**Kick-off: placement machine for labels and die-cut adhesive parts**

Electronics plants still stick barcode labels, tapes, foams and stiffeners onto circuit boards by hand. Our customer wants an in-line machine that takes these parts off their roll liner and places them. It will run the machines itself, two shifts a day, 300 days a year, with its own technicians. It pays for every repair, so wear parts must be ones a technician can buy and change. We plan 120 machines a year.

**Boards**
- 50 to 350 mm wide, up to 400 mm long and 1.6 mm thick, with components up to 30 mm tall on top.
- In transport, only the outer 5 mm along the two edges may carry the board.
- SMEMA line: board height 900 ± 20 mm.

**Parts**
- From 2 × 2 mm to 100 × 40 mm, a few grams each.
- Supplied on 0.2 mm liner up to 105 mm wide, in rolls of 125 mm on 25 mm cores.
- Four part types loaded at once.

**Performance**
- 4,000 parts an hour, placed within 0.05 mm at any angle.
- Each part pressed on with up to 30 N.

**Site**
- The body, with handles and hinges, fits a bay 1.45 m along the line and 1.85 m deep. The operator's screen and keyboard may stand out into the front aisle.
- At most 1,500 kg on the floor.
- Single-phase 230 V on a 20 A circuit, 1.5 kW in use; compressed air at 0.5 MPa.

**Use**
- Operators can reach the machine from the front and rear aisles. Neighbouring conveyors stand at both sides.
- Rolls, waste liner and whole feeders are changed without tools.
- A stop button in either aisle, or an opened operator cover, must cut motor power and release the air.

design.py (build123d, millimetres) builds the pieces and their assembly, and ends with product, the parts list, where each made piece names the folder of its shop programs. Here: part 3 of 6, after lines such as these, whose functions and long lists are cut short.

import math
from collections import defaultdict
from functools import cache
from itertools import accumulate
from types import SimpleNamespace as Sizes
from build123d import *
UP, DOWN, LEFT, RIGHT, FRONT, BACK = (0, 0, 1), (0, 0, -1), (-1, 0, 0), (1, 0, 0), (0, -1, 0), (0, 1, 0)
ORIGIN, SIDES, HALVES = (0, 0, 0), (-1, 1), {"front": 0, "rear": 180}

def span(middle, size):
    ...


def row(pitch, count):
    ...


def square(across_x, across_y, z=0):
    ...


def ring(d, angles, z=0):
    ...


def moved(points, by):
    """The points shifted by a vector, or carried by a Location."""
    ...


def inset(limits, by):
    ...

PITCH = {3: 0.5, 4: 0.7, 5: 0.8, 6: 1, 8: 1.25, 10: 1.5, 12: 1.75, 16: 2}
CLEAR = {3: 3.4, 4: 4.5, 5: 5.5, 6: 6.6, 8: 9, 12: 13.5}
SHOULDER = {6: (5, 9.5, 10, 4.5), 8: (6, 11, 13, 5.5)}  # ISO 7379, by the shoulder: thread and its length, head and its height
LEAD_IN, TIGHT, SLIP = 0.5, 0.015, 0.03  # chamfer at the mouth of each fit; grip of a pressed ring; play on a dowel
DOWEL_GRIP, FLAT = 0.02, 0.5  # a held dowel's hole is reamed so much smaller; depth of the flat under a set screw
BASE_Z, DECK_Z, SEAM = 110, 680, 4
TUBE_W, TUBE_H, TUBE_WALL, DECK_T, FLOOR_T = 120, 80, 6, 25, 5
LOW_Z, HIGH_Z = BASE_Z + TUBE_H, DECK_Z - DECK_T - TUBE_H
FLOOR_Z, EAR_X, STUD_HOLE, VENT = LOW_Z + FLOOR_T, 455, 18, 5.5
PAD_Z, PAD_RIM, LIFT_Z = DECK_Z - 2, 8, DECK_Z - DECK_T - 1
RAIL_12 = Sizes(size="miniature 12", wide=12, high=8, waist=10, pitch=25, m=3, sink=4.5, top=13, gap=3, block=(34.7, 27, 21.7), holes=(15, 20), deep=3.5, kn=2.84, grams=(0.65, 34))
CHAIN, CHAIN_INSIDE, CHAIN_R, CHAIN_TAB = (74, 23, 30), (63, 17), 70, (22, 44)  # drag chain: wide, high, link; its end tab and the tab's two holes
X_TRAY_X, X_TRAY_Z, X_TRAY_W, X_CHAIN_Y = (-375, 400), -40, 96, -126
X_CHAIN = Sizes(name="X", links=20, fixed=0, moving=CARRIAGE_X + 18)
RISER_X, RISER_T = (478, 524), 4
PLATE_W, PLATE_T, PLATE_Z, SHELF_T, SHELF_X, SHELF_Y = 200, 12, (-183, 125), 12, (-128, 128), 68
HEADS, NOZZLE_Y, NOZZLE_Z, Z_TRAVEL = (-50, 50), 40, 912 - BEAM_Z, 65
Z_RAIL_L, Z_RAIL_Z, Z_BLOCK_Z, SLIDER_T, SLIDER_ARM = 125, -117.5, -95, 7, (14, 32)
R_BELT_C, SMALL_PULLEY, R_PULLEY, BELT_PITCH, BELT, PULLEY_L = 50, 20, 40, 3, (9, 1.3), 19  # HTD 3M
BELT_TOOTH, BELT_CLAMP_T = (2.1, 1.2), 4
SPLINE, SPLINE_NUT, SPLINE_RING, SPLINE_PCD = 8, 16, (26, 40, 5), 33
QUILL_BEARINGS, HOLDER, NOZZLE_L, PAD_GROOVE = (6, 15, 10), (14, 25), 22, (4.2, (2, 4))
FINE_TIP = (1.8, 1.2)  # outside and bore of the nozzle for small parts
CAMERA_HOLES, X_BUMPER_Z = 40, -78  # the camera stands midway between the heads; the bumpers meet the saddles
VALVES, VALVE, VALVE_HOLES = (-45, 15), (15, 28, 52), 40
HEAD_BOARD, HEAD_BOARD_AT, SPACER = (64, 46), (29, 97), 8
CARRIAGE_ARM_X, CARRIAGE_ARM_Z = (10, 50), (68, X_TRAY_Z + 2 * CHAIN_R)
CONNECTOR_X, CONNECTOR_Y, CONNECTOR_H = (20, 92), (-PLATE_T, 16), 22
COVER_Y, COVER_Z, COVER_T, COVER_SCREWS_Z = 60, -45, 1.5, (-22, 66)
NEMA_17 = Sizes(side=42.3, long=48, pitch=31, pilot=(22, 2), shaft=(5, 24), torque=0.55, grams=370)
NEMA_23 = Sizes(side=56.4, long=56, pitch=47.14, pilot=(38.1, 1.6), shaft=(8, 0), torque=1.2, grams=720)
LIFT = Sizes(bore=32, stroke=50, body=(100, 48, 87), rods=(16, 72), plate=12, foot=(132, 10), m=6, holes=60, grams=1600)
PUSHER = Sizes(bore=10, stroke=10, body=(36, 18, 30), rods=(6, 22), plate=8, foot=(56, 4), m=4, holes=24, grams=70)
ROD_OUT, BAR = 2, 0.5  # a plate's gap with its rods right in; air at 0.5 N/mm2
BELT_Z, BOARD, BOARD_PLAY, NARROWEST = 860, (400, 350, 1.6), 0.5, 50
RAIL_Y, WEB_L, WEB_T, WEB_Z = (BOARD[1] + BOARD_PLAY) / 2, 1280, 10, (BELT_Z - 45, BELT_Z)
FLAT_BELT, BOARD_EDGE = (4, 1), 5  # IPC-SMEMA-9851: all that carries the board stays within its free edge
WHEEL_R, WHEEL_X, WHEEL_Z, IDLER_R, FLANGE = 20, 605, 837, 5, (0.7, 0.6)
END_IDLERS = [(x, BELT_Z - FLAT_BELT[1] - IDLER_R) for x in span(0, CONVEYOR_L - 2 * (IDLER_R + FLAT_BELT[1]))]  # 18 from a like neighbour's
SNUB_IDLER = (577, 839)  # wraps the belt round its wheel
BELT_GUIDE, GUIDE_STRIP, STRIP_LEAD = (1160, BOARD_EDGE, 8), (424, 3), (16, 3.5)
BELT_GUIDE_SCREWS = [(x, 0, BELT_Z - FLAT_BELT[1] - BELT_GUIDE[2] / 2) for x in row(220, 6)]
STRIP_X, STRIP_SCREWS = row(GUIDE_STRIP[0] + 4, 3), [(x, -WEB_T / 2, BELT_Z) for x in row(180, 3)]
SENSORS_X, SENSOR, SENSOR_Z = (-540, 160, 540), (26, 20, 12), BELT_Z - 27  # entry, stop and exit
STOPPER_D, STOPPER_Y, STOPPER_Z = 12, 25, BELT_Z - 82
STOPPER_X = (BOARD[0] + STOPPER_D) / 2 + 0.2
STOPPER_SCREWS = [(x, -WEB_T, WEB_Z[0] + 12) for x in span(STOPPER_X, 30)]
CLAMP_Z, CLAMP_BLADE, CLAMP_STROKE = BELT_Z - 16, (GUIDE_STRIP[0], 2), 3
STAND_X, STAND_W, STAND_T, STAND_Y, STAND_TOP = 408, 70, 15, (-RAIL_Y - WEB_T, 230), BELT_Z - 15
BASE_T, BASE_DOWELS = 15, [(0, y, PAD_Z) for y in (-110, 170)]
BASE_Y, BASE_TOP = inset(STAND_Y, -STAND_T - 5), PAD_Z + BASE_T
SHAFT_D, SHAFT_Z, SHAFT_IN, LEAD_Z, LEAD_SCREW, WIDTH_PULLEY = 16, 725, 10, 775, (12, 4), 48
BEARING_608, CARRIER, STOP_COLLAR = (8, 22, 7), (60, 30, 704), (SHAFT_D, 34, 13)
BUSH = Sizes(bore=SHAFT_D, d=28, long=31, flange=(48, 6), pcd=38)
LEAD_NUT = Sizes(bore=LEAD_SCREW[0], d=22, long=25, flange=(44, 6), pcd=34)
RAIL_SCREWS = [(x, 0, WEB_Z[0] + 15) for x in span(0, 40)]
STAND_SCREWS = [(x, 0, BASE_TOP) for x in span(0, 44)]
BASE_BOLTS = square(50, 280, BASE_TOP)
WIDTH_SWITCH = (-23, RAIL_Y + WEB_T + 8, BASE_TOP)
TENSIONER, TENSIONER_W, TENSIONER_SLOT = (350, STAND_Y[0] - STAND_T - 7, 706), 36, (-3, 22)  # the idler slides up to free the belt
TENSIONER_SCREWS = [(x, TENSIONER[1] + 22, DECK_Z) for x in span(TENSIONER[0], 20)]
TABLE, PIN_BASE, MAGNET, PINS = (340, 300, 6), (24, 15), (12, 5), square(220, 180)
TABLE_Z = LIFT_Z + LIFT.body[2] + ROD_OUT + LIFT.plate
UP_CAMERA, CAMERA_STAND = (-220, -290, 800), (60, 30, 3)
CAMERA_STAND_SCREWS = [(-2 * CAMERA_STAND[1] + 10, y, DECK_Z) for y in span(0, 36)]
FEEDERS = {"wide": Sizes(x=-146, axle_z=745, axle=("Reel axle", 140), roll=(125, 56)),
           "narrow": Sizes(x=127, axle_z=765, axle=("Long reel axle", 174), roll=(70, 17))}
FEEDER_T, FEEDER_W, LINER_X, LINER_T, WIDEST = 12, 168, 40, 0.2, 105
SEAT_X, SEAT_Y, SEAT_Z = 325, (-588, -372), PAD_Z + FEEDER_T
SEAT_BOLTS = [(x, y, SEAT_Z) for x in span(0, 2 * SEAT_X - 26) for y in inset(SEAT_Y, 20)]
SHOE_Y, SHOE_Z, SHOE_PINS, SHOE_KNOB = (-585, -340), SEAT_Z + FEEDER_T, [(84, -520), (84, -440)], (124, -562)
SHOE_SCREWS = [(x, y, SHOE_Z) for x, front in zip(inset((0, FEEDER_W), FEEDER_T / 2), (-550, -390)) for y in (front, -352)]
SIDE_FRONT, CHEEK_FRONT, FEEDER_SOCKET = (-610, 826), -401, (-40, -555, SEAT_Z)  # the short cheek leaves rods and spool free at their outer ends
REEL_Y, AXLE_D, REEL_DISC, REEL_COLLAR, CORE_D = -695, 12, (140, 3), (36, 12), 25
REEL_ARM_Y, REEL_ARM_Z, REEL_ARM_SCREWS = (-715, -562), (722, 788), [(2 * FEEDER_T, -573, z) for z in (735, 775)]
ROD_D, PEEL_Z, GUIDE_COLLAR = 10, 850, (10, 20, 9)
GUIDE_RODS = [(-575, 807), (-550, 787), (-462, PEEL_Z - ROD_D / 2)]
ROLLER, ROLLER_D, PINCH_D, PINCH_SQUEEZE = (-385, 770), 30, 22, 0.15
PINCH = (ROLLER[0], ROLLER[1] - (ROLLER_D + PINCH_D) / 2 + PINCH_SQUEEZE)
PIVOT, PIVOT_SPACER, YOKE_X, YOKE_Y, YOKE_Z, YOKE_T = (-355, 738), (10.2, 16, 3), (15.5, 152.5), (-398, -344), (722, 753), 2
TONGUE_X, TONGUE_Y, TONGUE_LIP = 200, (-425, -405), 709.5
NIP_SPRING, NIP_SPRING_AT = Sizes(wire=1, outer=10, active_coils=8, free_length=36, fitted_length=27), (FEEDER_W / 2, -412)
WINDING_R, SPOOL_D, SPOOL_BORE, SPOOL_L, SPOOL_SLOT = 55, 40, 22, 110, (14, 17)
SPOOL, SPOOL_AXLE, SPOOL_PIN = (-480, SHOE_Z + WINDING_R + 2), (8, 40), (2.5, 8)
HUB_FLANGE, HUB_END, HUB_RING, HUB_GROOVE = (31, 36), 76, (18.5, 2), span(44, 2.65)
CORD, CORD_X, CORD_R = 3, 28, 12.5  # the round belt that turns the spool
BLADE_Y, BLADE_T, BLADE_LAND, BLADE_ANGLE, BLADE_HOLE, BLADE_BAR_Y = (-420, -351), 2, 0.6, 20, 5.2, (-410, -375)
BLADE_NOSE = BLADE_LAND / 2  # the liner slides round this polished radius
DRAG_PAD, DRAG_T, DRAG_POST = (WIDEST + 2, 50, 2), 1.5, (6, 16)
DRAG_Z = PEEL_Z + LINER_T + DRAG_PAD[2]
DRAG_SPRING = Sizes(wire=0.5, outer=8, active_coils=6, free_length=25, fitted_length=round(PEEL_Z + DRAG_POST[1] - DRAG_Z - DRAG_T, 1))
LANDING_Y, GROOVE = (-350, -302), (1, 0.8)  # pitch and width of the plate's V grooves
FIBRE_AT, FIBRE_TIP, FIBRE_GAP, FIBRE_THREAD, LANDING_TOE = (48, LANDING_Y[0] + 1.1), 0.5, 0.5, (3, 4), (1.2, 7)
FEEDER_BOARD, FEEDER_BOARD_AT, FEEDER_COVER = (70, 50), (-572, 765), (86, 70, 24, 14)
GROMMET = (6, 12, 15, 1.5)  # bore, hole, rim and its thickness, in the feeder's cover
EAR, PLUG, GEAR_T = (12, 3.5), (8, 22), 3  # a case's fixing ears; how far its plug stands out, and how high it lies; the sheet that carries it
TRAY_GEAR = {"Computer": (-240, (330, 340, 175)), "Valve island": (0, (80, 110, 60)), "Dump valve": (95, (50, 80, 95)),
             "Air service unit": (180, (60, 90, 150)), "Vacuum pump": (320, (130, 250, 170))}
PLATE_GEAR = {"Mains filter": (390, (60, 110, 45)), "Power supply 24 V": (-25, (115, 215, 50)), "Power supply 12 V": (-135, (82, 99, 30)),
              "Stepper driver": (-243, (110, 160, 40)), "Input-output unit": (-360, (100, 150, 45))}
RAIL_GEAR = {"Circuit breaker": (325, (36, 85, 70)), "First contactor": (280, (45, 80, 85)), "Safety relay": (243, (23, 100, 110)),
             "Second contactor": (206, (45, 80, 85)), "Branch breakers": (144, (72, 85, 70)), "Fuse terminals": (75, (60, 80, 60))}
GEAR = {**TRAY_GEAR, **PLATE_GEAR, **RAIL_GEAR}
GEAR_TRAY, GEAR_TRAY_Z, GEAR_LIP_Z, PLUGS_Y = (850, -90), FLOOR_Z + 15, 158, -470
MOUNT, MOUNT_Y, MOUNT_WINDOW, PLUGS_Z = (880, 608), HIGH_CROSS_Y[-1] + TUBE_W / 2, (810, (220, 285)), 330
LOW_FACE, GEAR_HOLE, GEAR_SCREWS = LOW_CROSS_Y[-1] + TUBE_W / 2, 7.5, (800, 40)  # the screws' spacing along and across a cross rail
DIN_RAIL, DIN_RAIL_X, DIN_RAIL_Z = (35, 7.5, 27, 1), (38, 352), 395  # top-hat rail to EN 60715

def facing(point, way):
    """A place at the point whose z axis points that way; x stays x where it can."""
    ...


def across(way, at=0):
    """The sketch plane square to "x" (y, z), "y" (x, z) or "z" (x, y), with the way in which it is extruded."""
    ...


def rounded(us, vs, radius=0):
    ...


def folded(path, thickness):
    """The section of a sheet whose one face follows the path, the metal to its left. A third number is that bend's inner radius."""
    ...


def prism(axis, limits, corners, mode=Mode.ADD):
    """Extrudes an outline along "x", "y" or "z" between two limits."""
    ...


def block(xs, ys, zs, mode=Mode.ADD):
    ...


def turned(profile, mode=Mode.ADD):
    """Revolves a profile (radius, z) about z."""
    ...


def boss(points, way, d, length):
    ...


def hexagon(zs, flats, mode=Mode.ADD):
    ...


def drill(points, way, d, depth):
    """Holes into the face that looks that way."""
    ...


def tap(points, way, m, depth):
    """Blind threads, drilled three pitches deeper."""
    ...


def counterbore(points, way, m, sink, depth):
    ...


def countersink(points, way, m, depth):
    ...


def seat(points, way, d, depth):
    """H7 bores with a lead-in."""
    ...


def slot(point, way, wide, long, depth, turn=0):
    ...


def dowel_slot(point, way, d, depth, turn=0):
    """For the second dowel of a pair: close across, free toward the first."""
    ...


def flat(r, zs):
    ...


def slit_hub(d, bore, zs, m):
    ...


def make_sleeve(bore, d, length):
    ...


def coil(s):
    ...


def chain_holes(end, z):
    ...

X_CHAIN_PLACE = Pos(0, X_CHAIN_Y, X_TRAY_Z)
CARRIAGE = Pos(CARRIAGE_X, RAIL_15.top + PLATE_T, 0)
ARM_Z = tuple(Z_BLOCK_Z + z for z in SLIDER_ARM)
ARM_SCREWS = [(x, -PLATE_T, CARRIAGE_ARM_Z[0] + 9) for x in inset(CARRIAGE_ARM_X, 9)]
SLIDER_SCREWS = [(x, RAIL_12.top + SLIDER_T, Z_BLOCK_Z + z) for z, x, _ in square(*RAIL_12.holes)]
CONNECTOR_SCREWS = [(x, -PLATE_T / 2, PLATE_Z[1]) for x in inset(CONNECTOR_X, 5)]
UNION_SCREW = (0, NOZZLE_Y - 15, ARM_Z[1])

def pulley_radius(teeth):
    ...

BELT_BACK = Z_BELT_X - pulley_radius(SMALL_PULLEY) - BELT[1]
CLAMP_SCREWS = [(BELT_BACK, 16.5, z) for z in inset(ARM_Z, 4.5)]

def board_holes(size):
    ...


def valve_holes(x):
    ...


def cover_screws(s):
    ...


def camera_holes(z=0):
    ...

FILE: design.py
def make_slider():
    back, half, bore = RAIL_12.top, RAIL_12.block[1] / 2 + 1, QUILL_BEARINGS
    with BuildPart() as slider:
        block(span(0, 2 * half), (back, back + SLIDER_T), (Z_BLOCK_Z - SLIDER_ARM[0], ARM_Z[0]))
        prism("z", ARM_Z, [(-half, back), (half, back, 2.6), (half, 2), (BELT_BACK, 2), (BELT_BACK, back + SLIDER_T), (half, back + SLIDER_T + 5, 6),
                           (half, NOZZLE_Y + 12, 8), (-half, NOZZLE_Y + 12, 8)])
        seat([(0, NOZZLE_Y, ARM_Z[0])], DOWN, bore[1] - TIGHT, bore[2])
        drill([(0, NOZZLE_Y, ARM_Z[1])], UP, bore[1] - 2, ARM_Z[1] - ARM_Z[0])
        drill(SLIDER_SCREWS, BACK, CLEAR[3], SLIDER_T)
        tap(CLAMP_SCREWS, RIGHT, 3, 7)
        tap([UNION_SCREW], UP, 3, 7)
    return slider.part


def make_belt_clamp():
    inner, top = BELT_BACK + BELT[1], RAIL_12.top + SLIDER_T
    with BuildPart() as clamp:
        prism("z", ARM_Z, [(inner, 2), (inner + BELT_CLAMP_T, 2), (inner + BELT_CLAMP_T, top), (BELT_BACK, top), (BELT_BACK, 13), (inner, 13)])
        for z in row(BELT_PITCH, 7):  # the belt's teeth lie in these grooves
            prism("x", (inner, inner + BELT_TOOTH[1]), rounded((0, 13), span(sum(ARM_Z) / 2 + z, BELT_TOOTH[0]), 1.04), Mode.SUBTRACT)
        drill(CLAMP_SCREWS, LEFT, CLEAR[3], BELT[1] + BELT_CLAMP_T)
    return clamp.part


def make_pulley(teeth, bore):
    """HTD 3M for a 9 mm belt, which runs at z = 13."""
    r = pulley_radius(teeth)
    with BuildPart() as pulley:
        boss([(0, 0, 8)], UP, 2 * r, 10)
        drill(ring(2 * r - 0.4, [k * 360 / teeth for k in range(teeth)], 18), UP, 1.9, 10)
        boss([(0, 0, 7), (0, 0, 18)], UP, 2 * r + 4.5, 1)
        boss([ORIGIN], UP, bore + 8, 7)
        Hole(bore / 2)
        drill([(0, bore / 2 + 4, 3.5)], BACK, 3, 5)
    return pulley.part


def make_belt(radii, centres, section=BELT):
    """Round two wheels on the x axis; its teeth are left off."""
    wide, thick = section
    lean = math.asin((radii[0] - radii[1]) / centres)
    with BuildPart() as belt:
        with BuildSketch():
            for grow, mode in ((thick, Mode.ADD), (0, Mode.SUBTRACT)):
                a, b = [(x + (r + grow) * math.sin(lean), (r + grow) * math.cos(lean)) for x, r in zip((0, centres), radii)]
                with BuildLine():
                    Line(a, b)
                    ThreePointArc(b, (centres + radii[1] + grow, 0), (b[0], -b[1]))
                    Line((b[0], -b[1]), (a[0], -a[1]))
                    ThreePointArc((a[0], -a[1]), (-radii[0] - grow, 0), a)
                make_face(mode=mode)
        extrude(amount=wide / 2, both=True)
    return belt.part


def band(wheels, side, closed=False):
    """The edges of a band that runs round wheels (u, v, radius), so far to its left; with a negative radius it turns right."""
    wheels = [(Vector(u, v), r - side) for u, v, r in wheels]
    runs = []
    for (a, ra), (b, rb) in zip(wheels, wheels[1:] + wheels[:closed]):
        right = (b - a).normalized().rotate(Axis.Z, -90 - math.degrees(math.asin((rb - ra) / (b - a).length)))
        runs.append((a + right * ra, b + right * rb))
    turns = [Edge.make_tangent_arc(before[1], before[1] - before[0], after[0]) for before, after in zip(runs, runs[1:] + runs[:closed])]
    return [Edge.make_line(*run) for run in runs] + turns, runs[0][0], runs[-1][1]


def band_length(wheels, side):
    return sum(edge.length for edge in band(wheels, side, True)[0])


def make_endless_belt(wheels, section):
    """Clockwise round wheels (x, z, radius); teeth are left off."""
    wide, thick = section
    with BuildPart() as belt:
        with BuildSketch(Plane.XZ):
            for side, mode in ((thick, Mode.ADD), (0, Mode.SUBTRACT)):
                add(Face(Wire(band(wheels, side, True)[0])), mode=mode)
        extrude(amount=wide / 2, both=True)
    return belt.part


def make_idler_axle(start, wide, wall):
    with BuildPart() as axle:
        turned([(0, -wall - 6), (2.5, -wall - 6), (2.5, 0), (6, 0), (6, start - 0.1), (3, start - 0.1), (3, start + wide + 0.1), (5, start + wide + 0.1), (5, start + wide + 2), (0, start + wide + 2)])
    return axle.part


def make_idler_wheel(start, wide, r, flange):
    with BuildPart() as wheel:
        turned([(3.03, start), (r, start), (r, start + wide - 1), (r + flange, start + wide - 1), (r + flange, start + wide), (3.03, start + wide)])
    return wheel.part


def make_spline_ring():
    body, flange, thick = SPLINE_RING
    with BuildPart() as part:
        boss([(0, 0, -SHELF_T)], UP, body, 25)
        boss([ORIGIN], UP, flange, thick)
        drill(ring(SPLINE_PCD, (45, 135, 225, 315), thick), UP, CLEAR[3], thick)
        Hole(SPLINE_NUT / 2 + 0.03)
    return part.part


def make_spline_nut():
    with BuildPart() as nut:
        boss([(0, 0, -SHELF_T - PULLEY_L - 1)], UP, SPLINE_NUT, SHELF_T + PULLEY_L + 16)
        boss([(0, 0, 13.05)], UP, SPLINE_NUT + 4, 1.95)
        Hole(SPLINE / 2 + 0.03)
        flat(SPLINE_NUT / 2, (-SHELF_T - PULLEY_L - 1, -SHELF_T - PULLEY_L + 6))
        boss(ring(SPLINE + 0.4, (0, 180), -10), UP, 1.9, 20)  # the rows of balls
    return nut.part


HOLDER_TOP = NOZZLE_Z + NOZZLE_L + 3 + HOLDER[1]


def make_spline_shaft():
    r, end = SPLINE / 2, QUILL_BEARINGS[0] / 2
    with BuildPart() as shaft:
        turned([(1.5, HOLDER_TOP - 8), (end, HOLDER_TOP - 8), (end, HOLDER_TOP), (r, HOLDER_TOP), (r, ARM_Z[0]), (end, ARM_Z[0]), (end, ARM_Z[1] + 2), (1.5, ARM_Z[1] + 2)])
        drill(ring(SPLINE + 0.4, (0, 180), ARM_Z[0]), UP, 1.96, ARM_Z[0] - HOLDER_TOP)
    return shaft.part


def make_union_rotor():
    low = ARM_Z[0] + QUILL_BEARINGS[2]
    with BuildPart() as rotor:
        turned([(3, low), (4.3, low), (4.3, ARM_Z[1] + 12), (1.5, ARM_Z[1] + 12), (1.5, ARM_Z[1] + 3), (3, ARM_Z[1] + 3)])
    return rotor.part


def make_union_housing():
    low = ARM_Z[1]
    with BuildPart() as housing:
        turned([(4.33, low), (8, low), (8, low + 16), (4.5, low + 16), (4.5, low + 24), (2, low + 24), (2, low + 12.1), (4.33, low + 12.1)])
        block(span(0, 8), (-19, -7), (low, low + 3))
        drill(moved([UNION_SCREW], (0, -NOZZLE_Y, 0)), DOWN, CLEAR[3], 3)
    return housing.part


def make_nozzle_holder():
    d, long = HOLDER
    with BuildPart() as holder:
        turned([(2.5, -long), (d / 2, -long), (d / 2, -12), (15, -12, 2), (15, 0, 2), (3, 0), (3, -9), (1.5, -9), (1.5, 7 - long), (2.5, 7 - long)])
    return holder.part


def make_nozzle():
    top, waist, (low, high) = NOZZLE_L, PAD_GROOVE[0] / 2, PAD_GROOVE[1]
    with BuildPart() as nozzle:
        turned([(1.25, 0), (2.2, 0), (2.5, 0.3), (2.5, low), (waist, low), (waist, high), (2.5, high), (2.5, top - 5), (6, top - 2), (6, top),
                (1.9, top), (1.9, top + 1.5), (2.5, top + 1.5), (2.5, top + 5.5), (2, top + 6), (1, top + 6), (1, top - 5), (1.25, top - 5)])
    return nozzle.part


def make_fine_nozzle():
    """Its bare tip reaches as low as the other nozzle's pad."""
    top, (tip, bore) = NOZZLE_L, (d / 2 for d in FINE_TIP)
    with BuildPart() as nozzle:
        turned([(bore, -3), (tip, -3), (tip, 0), (2.5, 4), (2.5, top - 5), (6, top - 2), (6, top), (1.9, top), (1.9, top + 1.5), (2.5, top + 1.5),
                (2.5, top + 5.5), (2, top + 6), (1, top + 6), (1, 4), (bore, 4)])
    return nozzle.part


def make_nozzle_pad():
    with BuildPart() as pad:
        turned([(1.9, 6.9), (3.6, 6.9), (3.6, 2), (4.5, 0), (3.6, 0), (1, 2), (1, 3), (2.5, 3), (2.5, 5), (1.9, 5)])  # its lip grips the nozzle's groove
    return pad.part


def make_camera():
    """Its flange on z = 0, the lens toward -z."""
    with BuildPart() as camera:
        prism("z", (0, 4), rounded(span(0, 30), span(0, CAMERA_HOLES + 9), 4))
        boss([(0, 0, -3)], UP, 30, 43)
        prism("z", (40, 82), rounded(span(0, 29), span(0, 29), 2))
        drill(camera_holes(), DOWN, CLEAR[3], 4)
        drill([(0, 0, -3)], DOWN, 22, 2)
    return camera.part


def make_ring_light(d, high):
    with BuildPart() as light:
        turned([(15.5, 0), (d / 2, 0), (d / 2, -high), (d / 2 - 3, -high), (15.5, -10)] if high > 20 else [(15.5, 0), (d / 2, 0), (d / 2, -high), (15.5, 4 - high)])
        drill(camera_holes(), UP, 3, 7)
    return light.part


def make_valve():
    wide, deep, high = VALVE
    with BuildPart() as valve:
        block(span(0, wide), (0, 12), span(0, high))
        block(span(0, wide), (12, deep), span(0, VALVE_HOLES - 8))
        boss([(0, deep, z) for z in span(0, 16)], BACK, 8, 6)  # push-in ports
        drill(valve_holes(0), FRONT, CLEAR[3], 12)
    return valve.part


def make_head_connector():
    with BuildPart() as case:
        prism("z", (PLATE_Z[1], PLATE_Z[1] + CONNECTOR_H), rounded(CONNECTOR_X, CONNECTOR_Y, 3))
        counterbore(moved(CONNECTOR_SCREWS, (0, 0, CONNECTOR_H)), UP, 3, CONNECTOR_H - 15, CONNECTOR_H)
    return case.part


def circuit_board(size):
    with BuildPart(mode=Mode.PRIVATE) as board:
        prism("z", (0, 1.6), rounded(span(0, size[0]), span(0, size[1]), 2))
        drill(board_holes(size), DOWN, 3.2, 1.6)
    return board.part


def make_head_board():
    return circuit_board(HEAD_BOARD)


def arm_chain_holes(z):
    return moved(chain_holes(X_CHAIN.moving, 2 * CHAIN_R + z), CARRIAGE.inverse() * X_CHAIN_PLACE)


def make_chain_arm():
    low, high = CARRIAGE_ARM_Z
    with BuildPart() as arm:
        prism("x", CARRIAGE_ARM_X, folded([(-PLATE_T, low), (-PLATE_T, high), (X_CHAIN_Y - CHAIN[0] / 2 - 2 - CARRIAGE.position.Y, high)], RISER_T))
        drill(ARM_SCREWS, BACK, CLEAR[4], RISER_T)
        drill(arm_chain_holes(0), UP, 4, RISER_T)
    return arm.part


def make_head_cover():
    x = PLATE_W / 2 + COVER_T
    with BuildPart() as cover:
        prism("z", (COVER_Z, PLATE_Z[1]), folded([(x, -PLATE_T), (x, COVER_Y), (-x, COVER_Y), (-x, -PLATE_T)], COVER_T))
        drill([(dx, COVER_Y, (COVER_Z + PLATE_Z[1]) / 2 + dz) for dx in row(24, 7) for dz in row(24, 6)], BACK, 9, COVER_T)
        for s in SIDES:
            drill(cover_screws(s), (-s, 0, 0), CLEAR[3], COVER_T)
    return cover.part


# ---------------------------------------------------------------- steppers and cylinders
def stepper_holes(s, z=0):
    return square(s.pitch, s.pitch, z)


def stepper_socket(s):
    return 0, -s.side / 2 - 6, 5 - s.long


def make_stepper(s):
    side = span(0, s.side)
    with BuildPart() as case:
        prism("z", (-s.long, 0), rounded(side, side, 4))
        boss([ORIGIN], UP, *s.pilot)
        block(span(0, 16), (stepper_socket(s)[1], 0), span(stepper_socket(s)[2], 10))  # keyed socket
        drill([(0, 0, s.pilot[1])], UP, s.shaft[0] + 0.1, s.pilot[1] + 20)
        if s is NEMA_17:
            drill(stepper_holes(s), UP, 3, 4.5)
        else:
            drill(stepper_holes(s), UP, CLEAR[4], 5)
            with Locations(*[(1.1 * x, 1.1 * y, -5) for x, y, _ in stepper_holes(s)]):
                Box(14, 14, s.long, align=(Align.CENTER, Align.CENTER, Align.MAX), mode=Mode.SUBTRACT)
    return case.part


def cylinder_feet(c, z=0):
    return [(x, 0, z) for x in span(0, (c.body[0] + c.foot[0]) / 2)]


def cylinder_face(c, out):
    return c.body[2] + ROD_OUT + out + c.plate


def cylinder_taps(c, z):
    return [(x, 0, z) for x in span(0, c.holes)]


def make_cylinder_body(c):
    wide, thick, long = c.body
    with BuildPart() as body:
        prism("z", (0, long), rounded(span(0, wide), span(0, thick), 2))
        prism("z", (0, c.foot[1]), rounded(span(0, c.foot[0]), span(0, thick), 2))
        drill(cylinder_feet(c), DOWN, CLEAR[c.m], c.foot[1])
        drill([(x, 0, long) for x in span(0, c.rods[1])], UP, c.rods[0] + 0.06, long - 2)
    return body.part


def make_cylinder_plate(c, out):
    face = cylinder_face(c, out)
    with BuildPart() as plate:
        prism("z", (face - c.plate, face), rounded(span(0, c.body[0]), span(0, c.body[1] - 2), 2))
        boss([(x, 0, face - c.plate) for x in span(0, c.rods[1])], DOWN, c.rods[0], c.body[2] + ROD_OUT - 2)
        drill(cylinder_taps(c, face) + [(0, 0, face)], UP, c.m, c.plate - 1)
    return plate.part


# ---------------------------------------------------------------- conveyor rails
BELT_MOTOR = facing((WHEEL_X, -WEB_T, WHEEL_Z), BACK) * Rot(0, 0, 180)
BELT_WHEELS = [*[(*at, -IDLER_R) for at in END_IDLERS], (WHEEL_X, WHEEL_Z, -WHEEL_R), (*SNUB_IDLER, IDLER_R + FLAT_BELT[1])]
BELT_IDLERS = [(x, 0, z) for x, z in (*END_IDLERS, SNUB_IDLER)]
CLAMP_CYLINDER = facing((0, -WEB_T, CLAMP_Z), FRONT)
STOPPER_CYLINDER = Pos(STOPPER_X, STOPPER_Y, STOPPER_Z)


def sensor_holes(x):
    return [(dx, 0, SENSOR_Z) for dx in span(x, SENSOR[0] - 8)]


def make_conveyor_rail():
    with BuildPart() as rail:
        block(span(0, WEB_L), (-WEB_T, 0), WEB_Z)
        drill([(WHEEL_X, 0, WHEEL_Z)], BACK, NEMA_17.pilot[0] + 0.5, WEB_T)
        counterbore(moved(stepper_holes(NEMA_17, WEB_T), BELT_MOTOR), BACK, 3, 3.5, WEB_T)
        drill(BELT_GUIDE_SCREWS, BACK, CLEAR[3], WEB_T)
        drill(BELT_IDLERS + [p for x in SENSORS_X for p in sensor_holes(x)], BACK, 3, WEB_T)
        drill(STOPPER_SCREWS + moved(cylinder_feet(PUSHER), CLAMP_CYLINDER), FRONT, 4, WEB_T)
        counterbore([p for s in SIDES for p in moved(RAIL_SCREWS, (s * STAND_X, 0, 0))], BACK, 5, 5.5, WEB_T)
        tap([p for x in STRIP_X for p in moved(STRIP_SCREWS, (x, 0, 0))], UP, 3, 7)
    return rail.part


def make_belt_guide():
    long, wide, high = BELT_GUIDE
    with BuildPart() as guide:
        block(span(0, long), (0, wide), span(BELT_GUIDE_SCREWS[0][2], high))
        drill(BELT_GUIDE_SCREWS, FRONT, 3, wide)
    return guide.part


def make_guide_strip():
    x, thick, (long, deep) = GUIDE_STRIP[0] / 2, GUIDE_STRIP[1], STRIP_LEAD
    with BuildPart() as strip:
        prism("z", (BELT_Z, BELT_Z + thick), [(-x, -WEB_T), (x, -WEB_T), (x, -deep), (x - long, 0), (long - x, 0), (-x, -deep)])
        drill(STRIP_SCREWS, DOWN, CLEAR[3], thick)
    return strip.part


BELT_WHEEL_SCREW = (0, 8, 10.5)


def belt_track(r):
    """The rim of a wheel that carries the conveyor's belt, from the rail to the outside of its flange."""
    return [(r, 0.2), (r, BOARD_EDGE - FLANGE[1]), (r + FLANGE[0], BOARD_EDGE - FLANGE[1]), (r + FLANGE[0], BOARD_EDGE)]


def make_belt_wheel():
    bore = NEMA_17.shaft[0] / 2
    with BuildPart() as wheel:
        turned([(bore, 0.2), *belt_track(WHEEL_R), (8, BOARD_EDGE), (8, 14), (bore, 14)])
        drill([BELT_WHEEL_SCREW], BACK, 3, 8)
    return wheel.part


def make_belt_idler_axle():
    with BuildPart() as axle:
        turned([(0, -8), (1.5, -8), (1.5, 0), (2.5, 0), (2.5, 3.6), (3.3, 3.6), (3.3, BOARD_EDGE), (0, BOARD_EDGE)])
        hexagon((2.5, BOARD_EDGE), 2, Mode.SUBTRACT)
    return axle.part


def make_belt_idler_wheel():
    with BuildPart() as wheel:
        turned([(2.53, 0.2), *belt_track(IDLER_R), (3.5, BOARD_EDGE), (3.5, 3.5), (2.53, 3.5)])
    return wheel.part


def make_board_sensor():
    wide, deep, high = SENSOR
    with BuildPart() as sensor:
        block(span(0, wide), (0, deep), span(SENSOR_Z, high))
        boss([(0, deep - 6, SENSOR_Z + high / 2)], UP, 8, 1)
        drill(sensor_holes(0), FRONT, CLEAR[3], deep)
    return sensor.part


def make_stopper_bracket():
    top = STOPPER_SCREWS[0][2] + 10
    with BuildPart() as bracket:
        prism("x", span(STOPPER_X, PUSHER.foot[0] + 4), folded([(STOPPER_Y + 12, STOPPER_Z), (-WEB_T, STOPPER_Z), (-WEB_T, top)], RISER_T))
        drill(STOPPER_SCREWS, BACK, CLEAR[4], RISER_T)
        drill(moved(cylinder_feet(PUSHER), STOPPER_CYLINDER), UP, 4, RISER_T)
    return bracket.part


def make_stopper_pin():
    long = BELT_Z + 5 - STOPPER_Z - cylinder_face(PUSHER, PUSHER.stroke)
    with BuildPart() as pin:
        turned([(0, -6), (1.6, -6), (2, -5.6), (2, -1.5), (1.5, -1.5), (1.5, 0), (STOPPER_D / 2, 0), (STOPPER_D / 2, long - 1), (STOPPER_D / 2 - 1, long), (0, long)])
    return pin.part


BLADE_BACK = -WEB_T - cylinder_face(PUSHER, CLAMP_STROKE)
BLADE_SCREWS = moved(cylinder_taps(PUSHER, cylinder_face(PUSHER, CLAMP_STROKE)), CLAMP_CYLINDER)


def make_clamp_blade():
    (long, thick), low = CLAMP_BLADE, BELT_Z + 0.3
    half = [(22, BLADE_BACK + 12), (long / 2, -16, 2), (long / 2, -STRIP_LEAD[1]), (long / 2 - 10, 0)]
    with BuildPart() as blade:
        prism("x", span(0, PUSHER.body[0] + 8), folded([(BLADE_BACK, CLAMP_Z - 8), (BLADE_BACK, low), (BLADE_BACK + 12, low)], thick))
        prism("z", (low, low + thick), half + [(-c[0], *c[1:]) for c in half[::-1]])
        drill(BLADE_SCREWS, BACK, CLEAR[4], thick)
    return blade.part


def make_work_board():
    with BuildPart() as board:
        prism("z", (0, BOARD[2]), rounded(span(0, BOARD[0]), span(0, BOARD[1]), 3))
    return board.part


# ---------------------------------------------------------------- width drive; stands and carriers are built about the face toward the board
STAND_PLACES = [Pos(0, STAND_Y[0], 0), Pos(0, STAND_Y[1], 0) * Rot(0, 0, 180)]
WIDTH_MOTOR = facing((0, -STAND_T, LEAD_Z), BACK) * Rot(0, 0, 180)
SCREW_L = STAND_Y[1] - STAND_Y[0]
WIDTH_WHEELS = [*[(s * STAND_X, LEAD_Z, -pulley_radius(WIDTH_PULLEY)) for s in SIDES], (TENSIONER[0], TENSIONER[2], -pulley_radius(SMALL_PULLEY))]

def make_conveyor_base():
    with BuildPart() as base:
        block(span(0, STAND_W), BASE_Y, (PAD_Z, BASE_TOP))
        seat(BASE_DOWELS[:1], DOWN, 6 + SLIP, BASE_T)
        dowel_slot(BASE_DOWELS[1], DOWN, 6, BASE_T, 90)
        drill(BASE_BOLTS, UP, CLEAR[8], BASE_T)
        counterbore([p for place in STAND_PLACES for p in moved(STAND_SCREWS, place * Pos(0, -STAND_T / 2, -BASE_T))], DOWN, 6, 7, BASE_T)
        tap([WIDTH_SWITCH], UP, 3, 8)
    return base.part


def stand(top):
    with BuildPart(mode=Mode.PRIVATE) as part:
        prism("y", (-STAND_T, 0), rounded(span(0, STAND_W), (BASE_TOP, top)))
        seat([(0, 0, SHAFT_Z)], BACK, SHAFT_D, SHAFT_IN)
        tap(moved(STAND_SCREWS, (0, -STAND_T / 2, 0)), DOWN, 6, 14)
    return part.part


def make_conveyor_stand():
    with BuildPart() as part:
        add(stand(STAND_TOP))
        seat([(0, 0, LEAD_Z)], BACK, BEARING_608[1] - TIGHT, BEARING_608[2])
        drill([(0, 0, LEAD_Z)], BACK, BEARING_608[1] - 4, STAND_T)
        drill(RAIL_SCREWS, BACK, 5, STAND_T)
    return part.part


def make_width_motor_stand():
    with BuildPart() as part:
        add(stand(LEAD_Z + STAND_W / 2))
        seat([(0, 0, LEAD_Z)], BACK, NEMA_23.pilot[0], STAND_T)
        drill(moved(stepper_holes(NEMA_23), WIDTH_MOTOR), FRONT, 4, STAND_T)
    return part.part


def flange_holes(f, z=0):
    return ring(f.pcd, (45, 135, 225, 315), z)


CARRIER_SEATS = {"Linear bush": (BUSH, facing((0, -CARRIER[1], SHAFT_Z), FRONT)), "Lead nut": (LEAD_NUT, facing((0, -CARRIER[1], LEAD_Z), FRONT))}


def make_rail_carrier():
    wide, thick, low = CARRIER
    with BuildPart() as carrier:
        block(span(0, wide), (-thick, 0), (low, STAND_TOP))
        for f, place in CARRIER_SEATS.values():
            seat(moved([ORIGIN], place), FRONT, f.d, thick)
            tap(moved(flange_holes(f), place), FRONT, 4, 10)
        tap(RAIL_SCREWS, BACK, 5, 13)
    return carrier.part


def make_flanged(f):
    with BuildPart() as part:
        boss([ORIGIN], UP, *f.flange)
        boss([ORIGIN], DOWN, f.d, f.long)
        drill(flange_holes(f), DOWN, CLEAR[4], f.flange[1])
        Hole(f.bore / 2 + 0.03)
    return part.part


STOP_COLLAR_HUB = (STOP_COLLAR[1], SHAFT_D, STOP_COLLAR[2] / 2, 4)


def make_stop_collar():
    with BuildPart() as collar:
        add(make_sleeve(*STOP_COLLAR))
        slit_hub(STOP_COLLAR[1], SHAFT_D, (0, STOP_COLLAR[2]), 4)
    return collar.part


def make_tensioner_bracket():
    (x, y, z), (down, up) = TENSIONER, TENSIONER_SLOT
    with BuildPart() as bracket:
        prism("x", span(x, TENSIONER_W), folded([(y, z + up + 12), (y, DECK_Z), (TENSIONER_SCREWS[0][1] + 10, DECK_Z)], RISER_T))
        drill(TENSIONER_SCREWS, DOWN, CLEAR[5], RISER_T)
        slot((x, y, z + (down + up) / 2), FRONT, CLEAR[5], CLEAR[5] + up - down, RISER_T, 90)
    return bracket.part


def make_lead_screw(tail):
    """From the front stand's face along +z; its thread is left plain."""
    r, journal, nose = LEAD_SCREW[0] / 2, BEARING_608[0] / 2, -STAND_T - PULLEY_L - 1
    with BuildPart() as screw:
        turned([(0, nose), (journal, nose), (journal, 0), (r, 0), (r, SCREW_L), (journal, SCREW_L), (journal, SCREW_L + tail), (0, SCREW_L + tail)])
        block(span(0, 2 * journal), (-journal, FLAT - journal), (nose, -STAND_T - 1), Mode.SUBTRACT)
    return screw.part


# ---------------------------------------------------------------- lift table and camera stand
def make_lift_table():
    with BuildPart() as table:
        prism("z", (0, TABLE[2]), rounded(span(0, TABLE[0]), span(0, TABLE[1]), 10))
        countersink(cylinder_taps(LIFT, TABLE[2]), UP, LIFT.m, TABLE[2])  # the rear rail passes over these screws
    return table.part


def make_support_pin():
    (d, high), long = PIN_BASE, BELT_Z - LIFT.stroke - TABLE_Z - TABLE[2]
    with BuildPart() as pin:
        turned([(0, 0), (d / 2, 0), (d / 2, high), (6, high + 4), (6, long - 12), (1.5, long), (0, long)])
        drill([ORIGIN], DOWN, MAGNET[0] + 0.1, MAGNET[1])
    return pin.part


def make_magnet():
    with BuildPart() as magnet:
        boss([ORIGIN], UP, *MAGNET)
    return magnet.part


def make_camera_stand():
    (wide, reach, thick), top = CAMERA_STAND, UP_CAMERA[2]
    with BuildPart() as bracket:
        prism("y", span(0, wide), folded([(-2 * reach, DECK_Z), (-reach, DECK_Z), (-reach, top - thick), (reach, top - thick)], thick))
        drill(CAMERA_STAND_SCREWS, DOWN, CLEAR[5], thick)
        drill([(0, 0, top)], UP, 31, thick)
        drill(camera_holes(top), UP, CLEAR[3], thick)
    return bracket.part


# ---------------------------------------------------------------- feeders
FEEDER_INSIDE = inset((0, FEEDER_W), FEEDER_T)
ROD_L = FEEDER_INSIDE[1] - FEEDER_INSIDE[0]
RODS = GUIDE_RODS + [PIVOT]
BLADE_BAR_Z = (PEEL_Z - BLADE_T - FEEDER_T, PEEL_Z - BLADE_T)
BAR_SCREWS = [(y, BLADE_BAR_Z[0] + FEEDER_T / 2) for y in inset(BLADE_BAR_Y, 7)] + [(y, PEEL_Z - FEEDER_T / 2 - 1) for y in inset(LANDING_Y, 9)]
PEEL_SCREWS = [(x, sum(BLADE_BAR_Y) / 2, PEEL_Z - BLADE_T) for x in inset(FEEDER_INSIDE, 6)]
FEEDER_MOTOR = facing((0, *ROLLER), RIGHT)
FEEDER_BOARD_PLACE = facing((0, *FEEDER_BOARD_AT), LEFT) * Rot(0, 0, 90)
FEEDER_COVER_SCREWS = [(0, FEEDER_BOARD_AT[0], z) for z in span(FEEDER_BOARD_AT[1], FEEDER_COVER[0] + FEEDER_COVER[3] + 4)]
FEEDER_LEAD = (FEEDER_SOCKET[1], FEEDER_BOARD_AT[1])  # where the supply enters the cover
ROLLER_SCREW, GUIDE_COLLAR_SCREW = (0, ROLLER_D / 2, 19), (0, GUIDE_COLLAR[1] / 2, GUIDE_COLLAR[2] / 2)


def along_x(x, at):
    return facing((x, *at), RIGHT)


def make_feeder_seat():
    with BuildPart() as seat_plate:
        prism("z", (PAD_Z, SEAT_Z), rounded(span(0, 2 * SEAT_X), SEAT_Y, 4))
        drill(SEAT_BOLTS, UP, CLEAR[8], FEEDER_T)
        drill([(f.x + x, y, SEAT_Z) for f in FEEDERS.values() for x, y in SHOE_PINS], UP, 6 - DOWEL_GRIP, FEEDER_T)
        drill([(f.x + SHOE_KNOB[0], SHOE_KNOB[1], SEAT_Z) for f in FEEDERS.values()], UP, 8, FEEDER_T)
        drill([p for f in FEEDERS.values() for p in moved([FEEDER_SOCKET], (f.x, 0, 0))], UP, 16, FEEDER_T)
    return seat_plate.part


def make_feeder_shoe():
    with BuildPart() as shoe:
        block((0, FEEDER_W), SHOE_Y, (SEAT_Z, SHOE_Z))
        seat([(*SHOE_PINS[0], SEAT_Z)], DOWN, 6 + SLIP, FEEDER_T)
        dowel_slot((*SHOE_PINS[1], SEAT_Z), DOWN, 6, FEEDER_T, 90)
        drill([(*SHOE_KNOB, SHOE_Z)], UP, CLEAR[8], FEEDER_T)
        drill([(*NIP_SPRING_AT, SHOE_Z)], UP, NIP_SPRING.outer + 1, SHOE_Z - YOKE_Z[0] + NIP_SPRING.fitted_length)
        counterbore(moved(SHOE_SCREWS, (0, 0, -FEEDER_T)), DOWN, 4, 5, FEEDER_T)
    return shoe.part


def feeder_side(xs, way, front, rods):
    """What side plate and cheek share; way is the outside, and front the corners of the front edge from above."""
    back, nose, outside = SHOE_Y[1], LANDING_Y[1], xs[way is RIGHT]
    with BuildPart(mode=Mode.PRIVATE) as side:
        prism("x", xs, [(back, SHOE_Z), (back, 790, 20), (nose, PEEL_Z - 24, 6), (nose, PEEL_Z, 3), *front])
        counterbore([(outside, *p) for p in rods + BAR_SCREWS], way, 4, 5, FEEDER_T)
        tap([p for p in SHOE_SCREWS if xs[0] < p[0] < xs[1]], DOWN, 4, 11)
    return side.part


def make_feeder_side_plate():
    last = GUIDE_RODS[2][0]
    with BuildPart() as plate:
        add(feeder_side((0, FEEDER_T), LEFT, [(last + 20, PEEL_Z, 10), (last, PEEL_Z + 8, 10), (*SIDE_FRONT, 6), (SIDE_FRONT[0], SHOE_Z, 3)], RODS))
        seat([(0, *ROLLER)], LEFT, NEMA_17.pilot[0], FEEDER_T)
        counterbore(moved(stepper_holes(NEMA_17, FEEDER_T), FEEDER_MOTOR), RIGHT, 3, 5.5, FEEDER_T)
        drill(moved(REEL_ARM_SCREWS, (-FEEDER_T, 0, 0)) + [(FEEDER_T, *SPOOL)], RIGHT, 6, FEEDER_T)
        drill(moved(board_holes(FEEDER_BOARD), FEEDER_BOARD_PLACE) + FEEDER_COVER_SCREWS, LEFT, 3, FEEDER_T)
    return plate.part


def make_feeder_cheek():
    heel = BLADE_Y[0]
    with BuildPart() as cheek:
        add(feeder_side((FEEDER_INSIDE[1], FEEDER_W), RIGHT, [(heel, PEEL_Z, 3), (heel, 825, 10), (CHEEK_FRONT, 805, 20), (CHEEK_FRONT, SHOE_Z)], [PIVOT]))
        seat([(FEEDER_INSIDE[1], *ROLLER)], LEFT, BEARING_608[1] - TIGHT, BEARING_608[2])
        drill([(FEEDER_W, *ROLLER)], RIGHT, BEARING_608[1] - 4, FEEDER_T)
    return cheek.part


def make_reel_arm():
    with BuildPart() as arm:
        prism("x", (FEEDER_T, 2 * FEEDER_T), rounded(REEL_ARM_Y, REEL_ARM_Z, 8))
        prism("x", (FEEDER_T, 2 * FEEDER_T), rounded(inset(REEL_ARM_Y, 40), inset(REEL_ARM_Z, 18), 12), Mode.SUBTRACT)
        drill(REEL_ARM_SCREWS + [(2 * FEEDER_T, REEL_Y, f.axle_z) for f in FEEDERS.values()], RIGHT, CLEAR[6], FEEDER_T)
    return arm.part


def rod(d, length):
    with BuildPart(mode=Mode.PRIVATE) as part:
        turned([(0, 0), (d / 2 - LEAD_IN, 0), (d / 2, LEAD_IN), (d / 2, length - LEAD_IN), (d / 2 - LEAD_IN, length), (0, length)])
    return part.part


def reel_axle(f):
    with BuildPart(mode=Mode.PRIVATE) as axle:
        add(rod(AXLE_D, f.axle[1]))
        tap([ORIGIN], DOWN, 6, 15)
    return axle.part


def make_reel_axle():
    """Ends 115 short of the next feeder, so that the widest roll comes off."""
    return reel_axle(FEEDERS["wide"])


def make_long_reel_axle():
    return reel_axle(FEEDERS["narrow"])


def tie_rod(length):
    with BuildPart(mode=Mode.PRIVATE) as part:
        add(rod(ROD_D, length))
        tap([ORIGIN], DOWN, 4, 11)
        tap([(0, 0, length)], UP, 4, 11)
    return part.part


def make_feeder_rod():
    return tie_rod(ROD_L)


def make_pinch_axle():
    return tie_rod(YOKE_X[1] - YOKE_X[0] - 2 * YOKE_T)


def make_reel_collar():
    """Its nose carries a disc and the roll's core."""
    (d, long), bore, nose = REEL_COLLAR, AXLE_D / 2 + 0.05, CORE_D / 2
    with BuildPart() as collar:
        turned([(bore, -long), (d / 2 - 1, -long), (d / 2, 1 - long), (d / 2, 0), (nose, 0), (nose, 10), (nose - 1, 11), (bore, 11)])
        drill([(0, d / 2, -long / 2)], BACK, 5, d / 2)
    return collar.part


def make_thumb_screw(m, length):
    with BuildPart() as screw:
        turned([(0, -length), (m / 2 - 0.5, -length), (m / 2, 0.5 - length), (m / 2, 0), (7, 0), (7, 6, 1), (0, 6)])
        drill(ring(15, range(0, 360, 30), 6), UP, 2, 6)
    return screw.part


def make_guide_collar():
    bore, d, long = GUIDE_COLLAR
    with BuildPart() as collar:
        add(make_sleeve(bore + 0.04, d, long))
        drill([GUIDE_COLLAR_SCREW], BACK, 4, d / 2)
    return collar.part


def make_reel_disc():
    return make_sleeve(CORE_D + 0.4, *REEL_DISC)


def cord_groove(r):
    floor, (near, far) = CORD_R - CORD / 2, span(CORD_X, CORD + 1)
    return [(r, near), (floor, near), (floor, far), (r, far)]


def make_feed_roller():
    r, journal, (near, far), bore = ROLLER_D / 2, BEARING_608[0] / 2, FEEDER_INSIDE, NEMA_17.shaft
    with BuildPart() as roller:
        turned([(0, near + 1), (r, near + 1), *cord_groove(r), (r, far - 2), (journal + 2, far - 2), (journal + 2, far), (journal, far),
                (journal, far + BEARING_608[2] + 1.5), (journal - LEAD_IN, far + BEARING_608[2] + 2), (0, far + BEARING_608[2] + 2)])
        seat([(0, 0, near + 1)], DOWN, bore[0], bore[1] - near + 3)
        drill([ROLLER_SCREW], BACK, 4, r)
    return roller.part


SPOOL_PIN_AT = (sum(SPOOL_SLOT) / 2, 5, HUB_FLANGE[1])


def make_spool_hub():
    """Turns on a shoulder screw. An O-ring on its nose holds the spool on, and a pin in its flange drives it."""
    (d, long), r, nose, (back, face) = SPOOL_AXLE, ROLLER_D / 2, SPOOL_BORE / 2 - 0.05, HUB_FLANGE
    near, head, groove = FEEDER_T + 0.2, FEEDER_T + long - 0.2, HUB_RING[0] / 2
    with BuildPart() as hub:
        turned([(0, near), (r, near), *cord_groove(r), (r, back), (WINDING_R, back), (WINDING_R, face), (nose, face), (nose, HUB_GROOVE[0]), (groove, HUB_GROOVE[0]),
                (groove, HUB_GROOVE[1]), (nose, HUB_GROOVE[1]), (nose, HUB_END - 1), (nose - 1, HUB_END), (0, HUB_END)])
        drill([(0, 0, HUB_END)], UP, SHOULDER[d][2] + 1, HUB_END - head)
        Hole(d / 2 + 0.05)
        drill([SPOOL_PIN_AT], UP, SPOOL_PIN[0] - 0.05, face - back)
    return hub.part


def make_hub_ring():
    bore, cord = HUB_RING
    with BuildPart() as o_ring:
        Torus((bore + cord) / 2, cord / 2)
    return o_ring.part


def make_waste_spool():
    """The liner's end is tucked into its slot."""
    zs = (HUB_FLANGE[1], HUB_FLANGE[1] + SPOOL_L)
    with BuildPart() as spool:
        boss([(0, 0, zs[0])], UP, SPOOL_D, SPOOL_L)
        seat([(0, 0, zs[0])], DOWN, SPOOL_BORE, SPOOL_L)
        block(SPOOL_SLOT, (0, SPOOL_D / 2), zs, Mode.SUBTRACT)
    return spool.part


def make_nip_yoke():
    (left, right), (low, high), (lip, edge) = YOKE_X, YOKE_Z, TONGUE_Y
    xs = inset(YOKE_X, 2 * YOKE_T)
    with BuildPart() as yoke:
        prism("y", YOKE_Y, folded([(left, high), (left, low), (right, low), (right, high)], YOKE_T))
        block(xs, (edge, YOKE_Y[0]), (low, low + YOKE_T))
        prism("x", (xs[0], TONGUE_X), folded([(edge, low + YOKE_T), (lip, low + YOKE_T), (lip, TONGUE_LIP)], YOKE_T))
        drill([(right, *PIVOT)], RIGHT, ROD_D + 0.2, right - left)
        drill([(right, *PINCH)], RIGHT, CLEAR[4], right - left)
        drill([(*NIP_SPRING_AT, low)], DOWN, CLEAR[4], YOKE_T)
    return yoke.part


def nip_opening():
    """The angle at which the tongue's lip meets the shoe."""
    ahead, below = PIVOT[0] - TONGUE_Y[0], PIVOT[1] - TONGUE_LIP
    return round(math.degrees(math.asin((PIVOT[1] - SHOE_Z) / math.hypot(ahead, below)) - math.atan2(below, ahead)), 2)


def make_nip_spring():
    return coil(NIP_SPRING)


def make_drag_spring():
    return coil(DRAG_SPRING)


def make_drag_plate():
    """It is lifted by its lip to thread the web."""
    front, back = span(PEEL_SCREWS[0][1], DRAG_PAD[1])
    with BuildPart() as plate:
        prism("x", inset(FEEDER_INSIDE, 1), folded([(front - 12, DRAG_Z + 10), (front - 2, DRAG_Z), (back, DRAG_Z)], DRAG_T))
        drill([(x, y, DRAG_Z) for x, y, _ in PEEL_SCREWS], DOWN, DRAG_POST[0] + 0.3, DRAG_T)
    return plate.part


def make_drag_pad():
    with BuildPart() as pad:
        block(span(LINER_X + WIDEST / 2, DRAG_PAD[0]), span(PEEL_SCREWS[0][1], DRAG_PAD[1]), (DRAG_Z - DRAG_PAD[2], DRAG_Z))
    return pad.part


def make_pinch_roller():
    bore, (near, far) = ROD_D / 2 + 0.05, inset(YOKE_X, YOKE_T + 0.3)
    with BuildPart() as roller:
        turned([(bore, near), (7, near), (7, LINER_X - 4), (PINCH_D / 2, LINER_X - 4), (PINCH_D / 2, far - 4), (7, far - 4), (7, far), (bore, far)])
    return roller.part


def make_spool_belt():
    with BuildPart() as belt:
        with BuildSketch(mode=Mode.PRIVATE) as loop:
            SlotCenterToCenter(math.dist(ROLLER, SPOOL), 2 * CORD_R)
        with BuildSketch(Plane.YZ), Locations((CORD_R, 0)):
            Circle(CORD / 2)
        sweep(path=loop.sketch.face().outer_wire())
    return belt.part


def cross_bar(ys, zs, screws):
    with BuildPart(mode=Mode.PRIVATE) as bar:
        block(FEEDER_INSIDE, ys, zs)
        for x, way in zip(FEEDER_INSIDE, (LEFT, RIGHT)):
            tap([(x, *p) for p in screws], way, 4, 11)
    return bar.part


def make_blade_bar():
    with BuildPart() as bar:
        add(cross_bar(BLADE_BAR_Y, BLADE_BAR_Z, BAR_SCREWS[:2]))
        drill(PEEL_SCREWS, UP, 5, FEEDER_T)
    return bar.part


def make_peel_blade():
    heel, tip, low = BLADE_Y[0], BLADE_Y[1] + BLADE_NOSE, PEEL_Z - BLADE_T
    bevel = (BLADE_T - BLADE_LAND) / math.tan(math.radians(BLADE_ANGLE))
    with BuildPart() as blade:
        prism("x", inset(FEEDER_INSIDE, 0.5), [(heel, low), (tip - bevel, low), (tip, PEEL_Z - BLADE_LAND, BLADE_NOSE), (tip, PEEL_Z, BLADE_NOSE), (heel, PEEL_Z)])
        drill(PEEL_SCREWS, DOWN, BLADE_HOLE, BLADE_T)
    return blade.part


GROOVES_X = [LINER_X + WIDEST / 2 + x for x in row(GROOVE[0], round(WIDEST / GROOVE[0]))]


def make_landing_plate():
    half, low, (m, thread) = GROOVE[1] / 2, PEEL_Z - FEEDER_T, FIBRE_THREAD
    with BuildPart() as plate:
        add(cross_bar(LANDING_Y, (low, PEEL_Z), BAR_SCREWS[2:]))
        block(FEEDER_INSIDE, (LANDING_Y[0] - LANDING_TOE[0], LANDING_Y[0]), (low, low + LANDING_TOE[1]))
        with BuildSketch(across("y", LANDING_Y[0])[0]):
            with Locations(*[(x, PEEL_Z) for x in GROOVES_X]):
                Polygon((-half, 0), (0, -half), (half, 0), align=None)
        extrude(amount=LANDING_Y[1] - LANDING_Y[0], dir=BACK, mode=Mode.SUBTRACT)
        drill([(*FIBRE_AT, PEEL_Z)], UP, FIBRE_TIP + 0.1, FEEDER_T)
        tap([(*FIBRE_AT, low)], DOWN, m, thread + PITCH[m])
        with Locations((*FIBRE_AT, low + thread + 4 * PITCH[m])):
            Cone((m - PITCH[m]) / 2, 0, 0.3 * (m - PITCH[m]), align=(Align.CENTER, Align.CENTER, Align.MIN), mode=Mode.SUBTRACT)
    return plate.part


def make_fibre_sensor():
    """Its window lies under the ridges, clear of a part's glue."""
    m, thread = FIBRE_THREAD
    with BuildPart() as sensor:
        boss([ORIGIN], UP, FIBRE_TIP, FEEDER_T - FIBRE_GAP)
        boss([ORIGIN], UP, m, thread)
        hexagon((-3, 0), 5.5)
        boss([(0, 0, -3)], DOWN, m, 8)
    return sensor.part


def make_feeder_board():
    return circuit_board(FEEDER_BOARD)


def make_feeder_cover():
    high, wide, deep, lip = FEEDER_COVER
    low, top = span(FEEDER_BOARD_AT[1], high)
    with BuildPart() as cover:
        prism("y", span(FEEDER_BOARD_AT[0], wide), folded([(0, low - lip - 2), (0, low), (-deep, low), (-deep, top), (0, top), (0, top + lip + 2)], COVER_T))
        drill(FEEDER_COVER_SCREWS, RIGHT, CLEAR[3], COVER_T)
        drill([(-deep, *FEEDER_LEAD)], RIGHT, GROMMET[1], COVER_T)
    return cover.part


def make_grommet():
    bore, hole, rim = (d / 2 for d in GROMMET[:3])
    low, top = -COVER_T - GROMMET[3], GROMMET[3]
    with BuildPart() as grommet:
        turned([(bore, low), (rim, low, 1), (rim, -COVER_T), (hole, -COVER_T), (hole, 0), (rim, 0), (rim, top, 1), (bore, top)])
    return grommet.part


def make_star_knob():
    with BuildPart() as knob:
        turned([(0, -22), (4, -22), (4, 0), (7, 0), (7, 13), (20, 16), (20, 24, 3), (0, 24)])
        drill(ring(46, range(0, 360, 60), 24), UP, 14, 12)
    return knob.part


def make_liner(f):
    """From the roll over the rods, round the blade and through the nip to the spool."""
    (d, wide), t = f.roll, LINER_T
    over, under, last = GUIDE_RODS
    wheels = [(REEL_Y, f.axle_z, -d / 2), (*over, -ROD_D / 2), (*under, ROD_D / 2 + t), (*last, -ROD_D / 2), (BLADE_Y[1], PEEL_Z - BLADE_NOSE, -BLADE_NOSE),
              (*ROLLER, -ROLLER_D / 2), (*PINCH, PINCH_D / 2 - PINCH_SQUEEZE - 0.02), (*SPOOL, -SPOOL_D / 2)]
    (inner, a, b), (outer, c, e) = band(wheels, 0), band(wheels, t)
    with BuildPart() as liner:
        with BuildSketch(Plane.YZ.offset(LINER_X)):
            add(Face(Wire(inner + outer + [Edge.make_line(a, c), Edge.make_line(b, e)])))
        extrude(amount=wide, dir=RIGHT)
    return liner.part


def make_feeder_socket():
    with BuildPart() as socket:
        turned([(0, -FEEDER_T), (8, -FEEDER_T), (8, 0), (10, 0), (10, 14), (8, 14), (6, 32), (0, 32)])
    return socket.part


# ---------------------------------------------------------------- electrical gear
def ear_holes(size, along_length, z=0):
    return [(0, v, z) if along_length else (v, 0, z) for v in span(0, size[along_length] + EAR[0] + 2 * PLUG[0] * along_length)]


def case_base(size, along_length):
    xs, ys = (span(0, size[k] + 2 * (EAR[0] + PLUG[0] * k) * (k == along_length)) for k in (0, 1))
    prism("z", (0, EAR[1]), rounded(xs, ys, 2))
    drill(ear_holes(size, along_length), DOWN, CLEAR[4], EAR[1])


def make_case(name):
    """With ears at its sides for the tray, at its ends for the plate, or with claws for the top-hat rail."""
    wide, long, high = size = GEAR[name][1]
    with BuildPart() as case:
        if name in RAIL_GEAR:
            rim, thick = DIN_RAIL[0] / 2 + 0.05, DIN_RAIL[3] + 0.05
            for s in SIDES:
                prism("x", span(0, wide - 8), [(s * y, z) for y, z in ((rim, 0), (rim, -thick), (rim - 0.6, -thick), (rim, -4), (rim + 1.2, -4), (rim + 1.2, 0))])
        else:
            case_base(size, name in PLATE_GEAR)
        prism("z", (0, high), rounded(span(0, wide), span(0, long), 3))
        block(span(0, wide - 8), (-long / 2 - PLUG[0], 0), span(PLUG[1], 14))  # keyed plugs
        for y in row(long / 7, 5):  # vents
            block(span(0, wide - 10), span(y, 3), (high - 2, high), Mode.SUBTRACT)
    return case.part


def lip_screws(y, rail_z, s):
    return [(x, y, rail_z + s * GEAR_SCREWS[1] / 2) for x in span(0, GEAR_SCREWS[0])]


GEAR_TRAY_SCREWS = lip_screws(-LOW_FACE, LOW_Z - TUBE_H / 2, 1)
MOUNT_SCREWS = lip_screws(LOW_FACE, LOW_Z - TUBE_H / 2, 1) + lip_screws(MOUNT_Y, HIGH_Z + TUBE_H / 2, -1)
DIN_RAIL_SCREWS = [(x, MOUNT_Y + GEAR_T, DIN_RAIL_Z) for x in inset(DIN_RAIL_X, 20)]


def make_gear_tray():
    """It slides on its folded sides."""
    (wide, back), top, front = GEAR_TRAY, GEAR_TRAY_Z, -LOW_FACE - GEAR_T
    with BuildPart() as tray:
        prism("y", (front + 2 * GEAR_T, back), folded([(wide / 2, FLOOR_Z), (wide / 2, top), (-wide / 2, top), (-wide / 2, FLOOR_Z)], GEAR_T))
        prism("x", span(0, wide - 4 * GEAR_T), folded([(back, top), (front, top), (front, GEAR_LIP_Z)], GEAR_T))
        drill(gear_holes(TRAY_GEAR), UP, 4, GEAR_T)
        drill(GEAR_TRAY_SCREWS, BACK, GEAR_HOLE, GEAR_T)
    return tray.part


def make_mounting_plate():
    wide, top = MOUNT
    with BuildPart() as plate:
        prism("x", span(0, wide), folded([(MOUNT_Y, top), (MOUNT_Y, FLOOR_Z), (LOW_FACE, FLOOR_Z), (LOW_FACE, GEAR_LIP_Z)], GEAR_T))
        prism("y", (MOUNT_Y, MOUNT_Y + GEAR_T), rounded(span(0, MOUNT_WINDOW[0]), MOUNT_WINDOW[1], 8), Mode.SUBTRACT)  # for the cables
        drill(gear_holes(PLATE_GEAR) + DIN_RAIL_SCREWS, BACK, 4, GEAR_T)
        drill(MOUNT_SCREWS, FRONT, GEAR_HOLE, GEAR_T)
    return plate.part


def make_din_rail():
    (wide, high, base, thick), face = DIN_RAIL, MOUNT_Y + GEAR_T
    half = [(0, base / 2), (high - thick, base / 2), (high - thick, wide / 2), (high, wide / 2), (high, base / 2 - thick), (thick, base / 2 - thick)]
    with BuildPart() as rail:
        prism("x", DIN_RAIL_X, [(face + y, DIN_RAIL_Z + z) for y, z in half + [(y, -z) for y, z in half[::-1]]])
        drill(DIN_RAIL_SCREWS, FRONT, CLEAR[4], thick)
    return rail.part


def make_vacuum_pump():
    wide, long, high = size = GEAR["Vacuum pump"][1]
    with BuildPart() as pump:
        case_base(size, False)
        boss(square(wide - 30, long - 90), UP, 25, 35)  # rubber mounts
        boss([(0, -long / 2, wide / 2 + 12)], BACK, wide - 15, long)
        for y in span(0, long - 80):
            prism("z", (wide / 2, high), rounded(span(0, 80), span(y, 70), 10))
        block(span(0, wide - 8), (-long / 2 - PLUG[0], 20 - long / 2), (0, PLUG[1] + 7))
    return pump.part


def make_air_service_unit():
    wide, long, high = size = GEAR["Air service unit"][1]
    with BuildPart() as unit:
        case_base(size, False)
        block(span(0, wide - 8), (-long / 2 - PLUG[0], long / 2), (0, 45))
        boss([(0, 15, 45)], UP, 42, high - 75)  # filter
        boss([(0, 15, high - 30)], UP, 30, 30)  # regulator
        boss([(0, -28, 45)], UP, 30, 20)  # pressure switch
    return unit.part
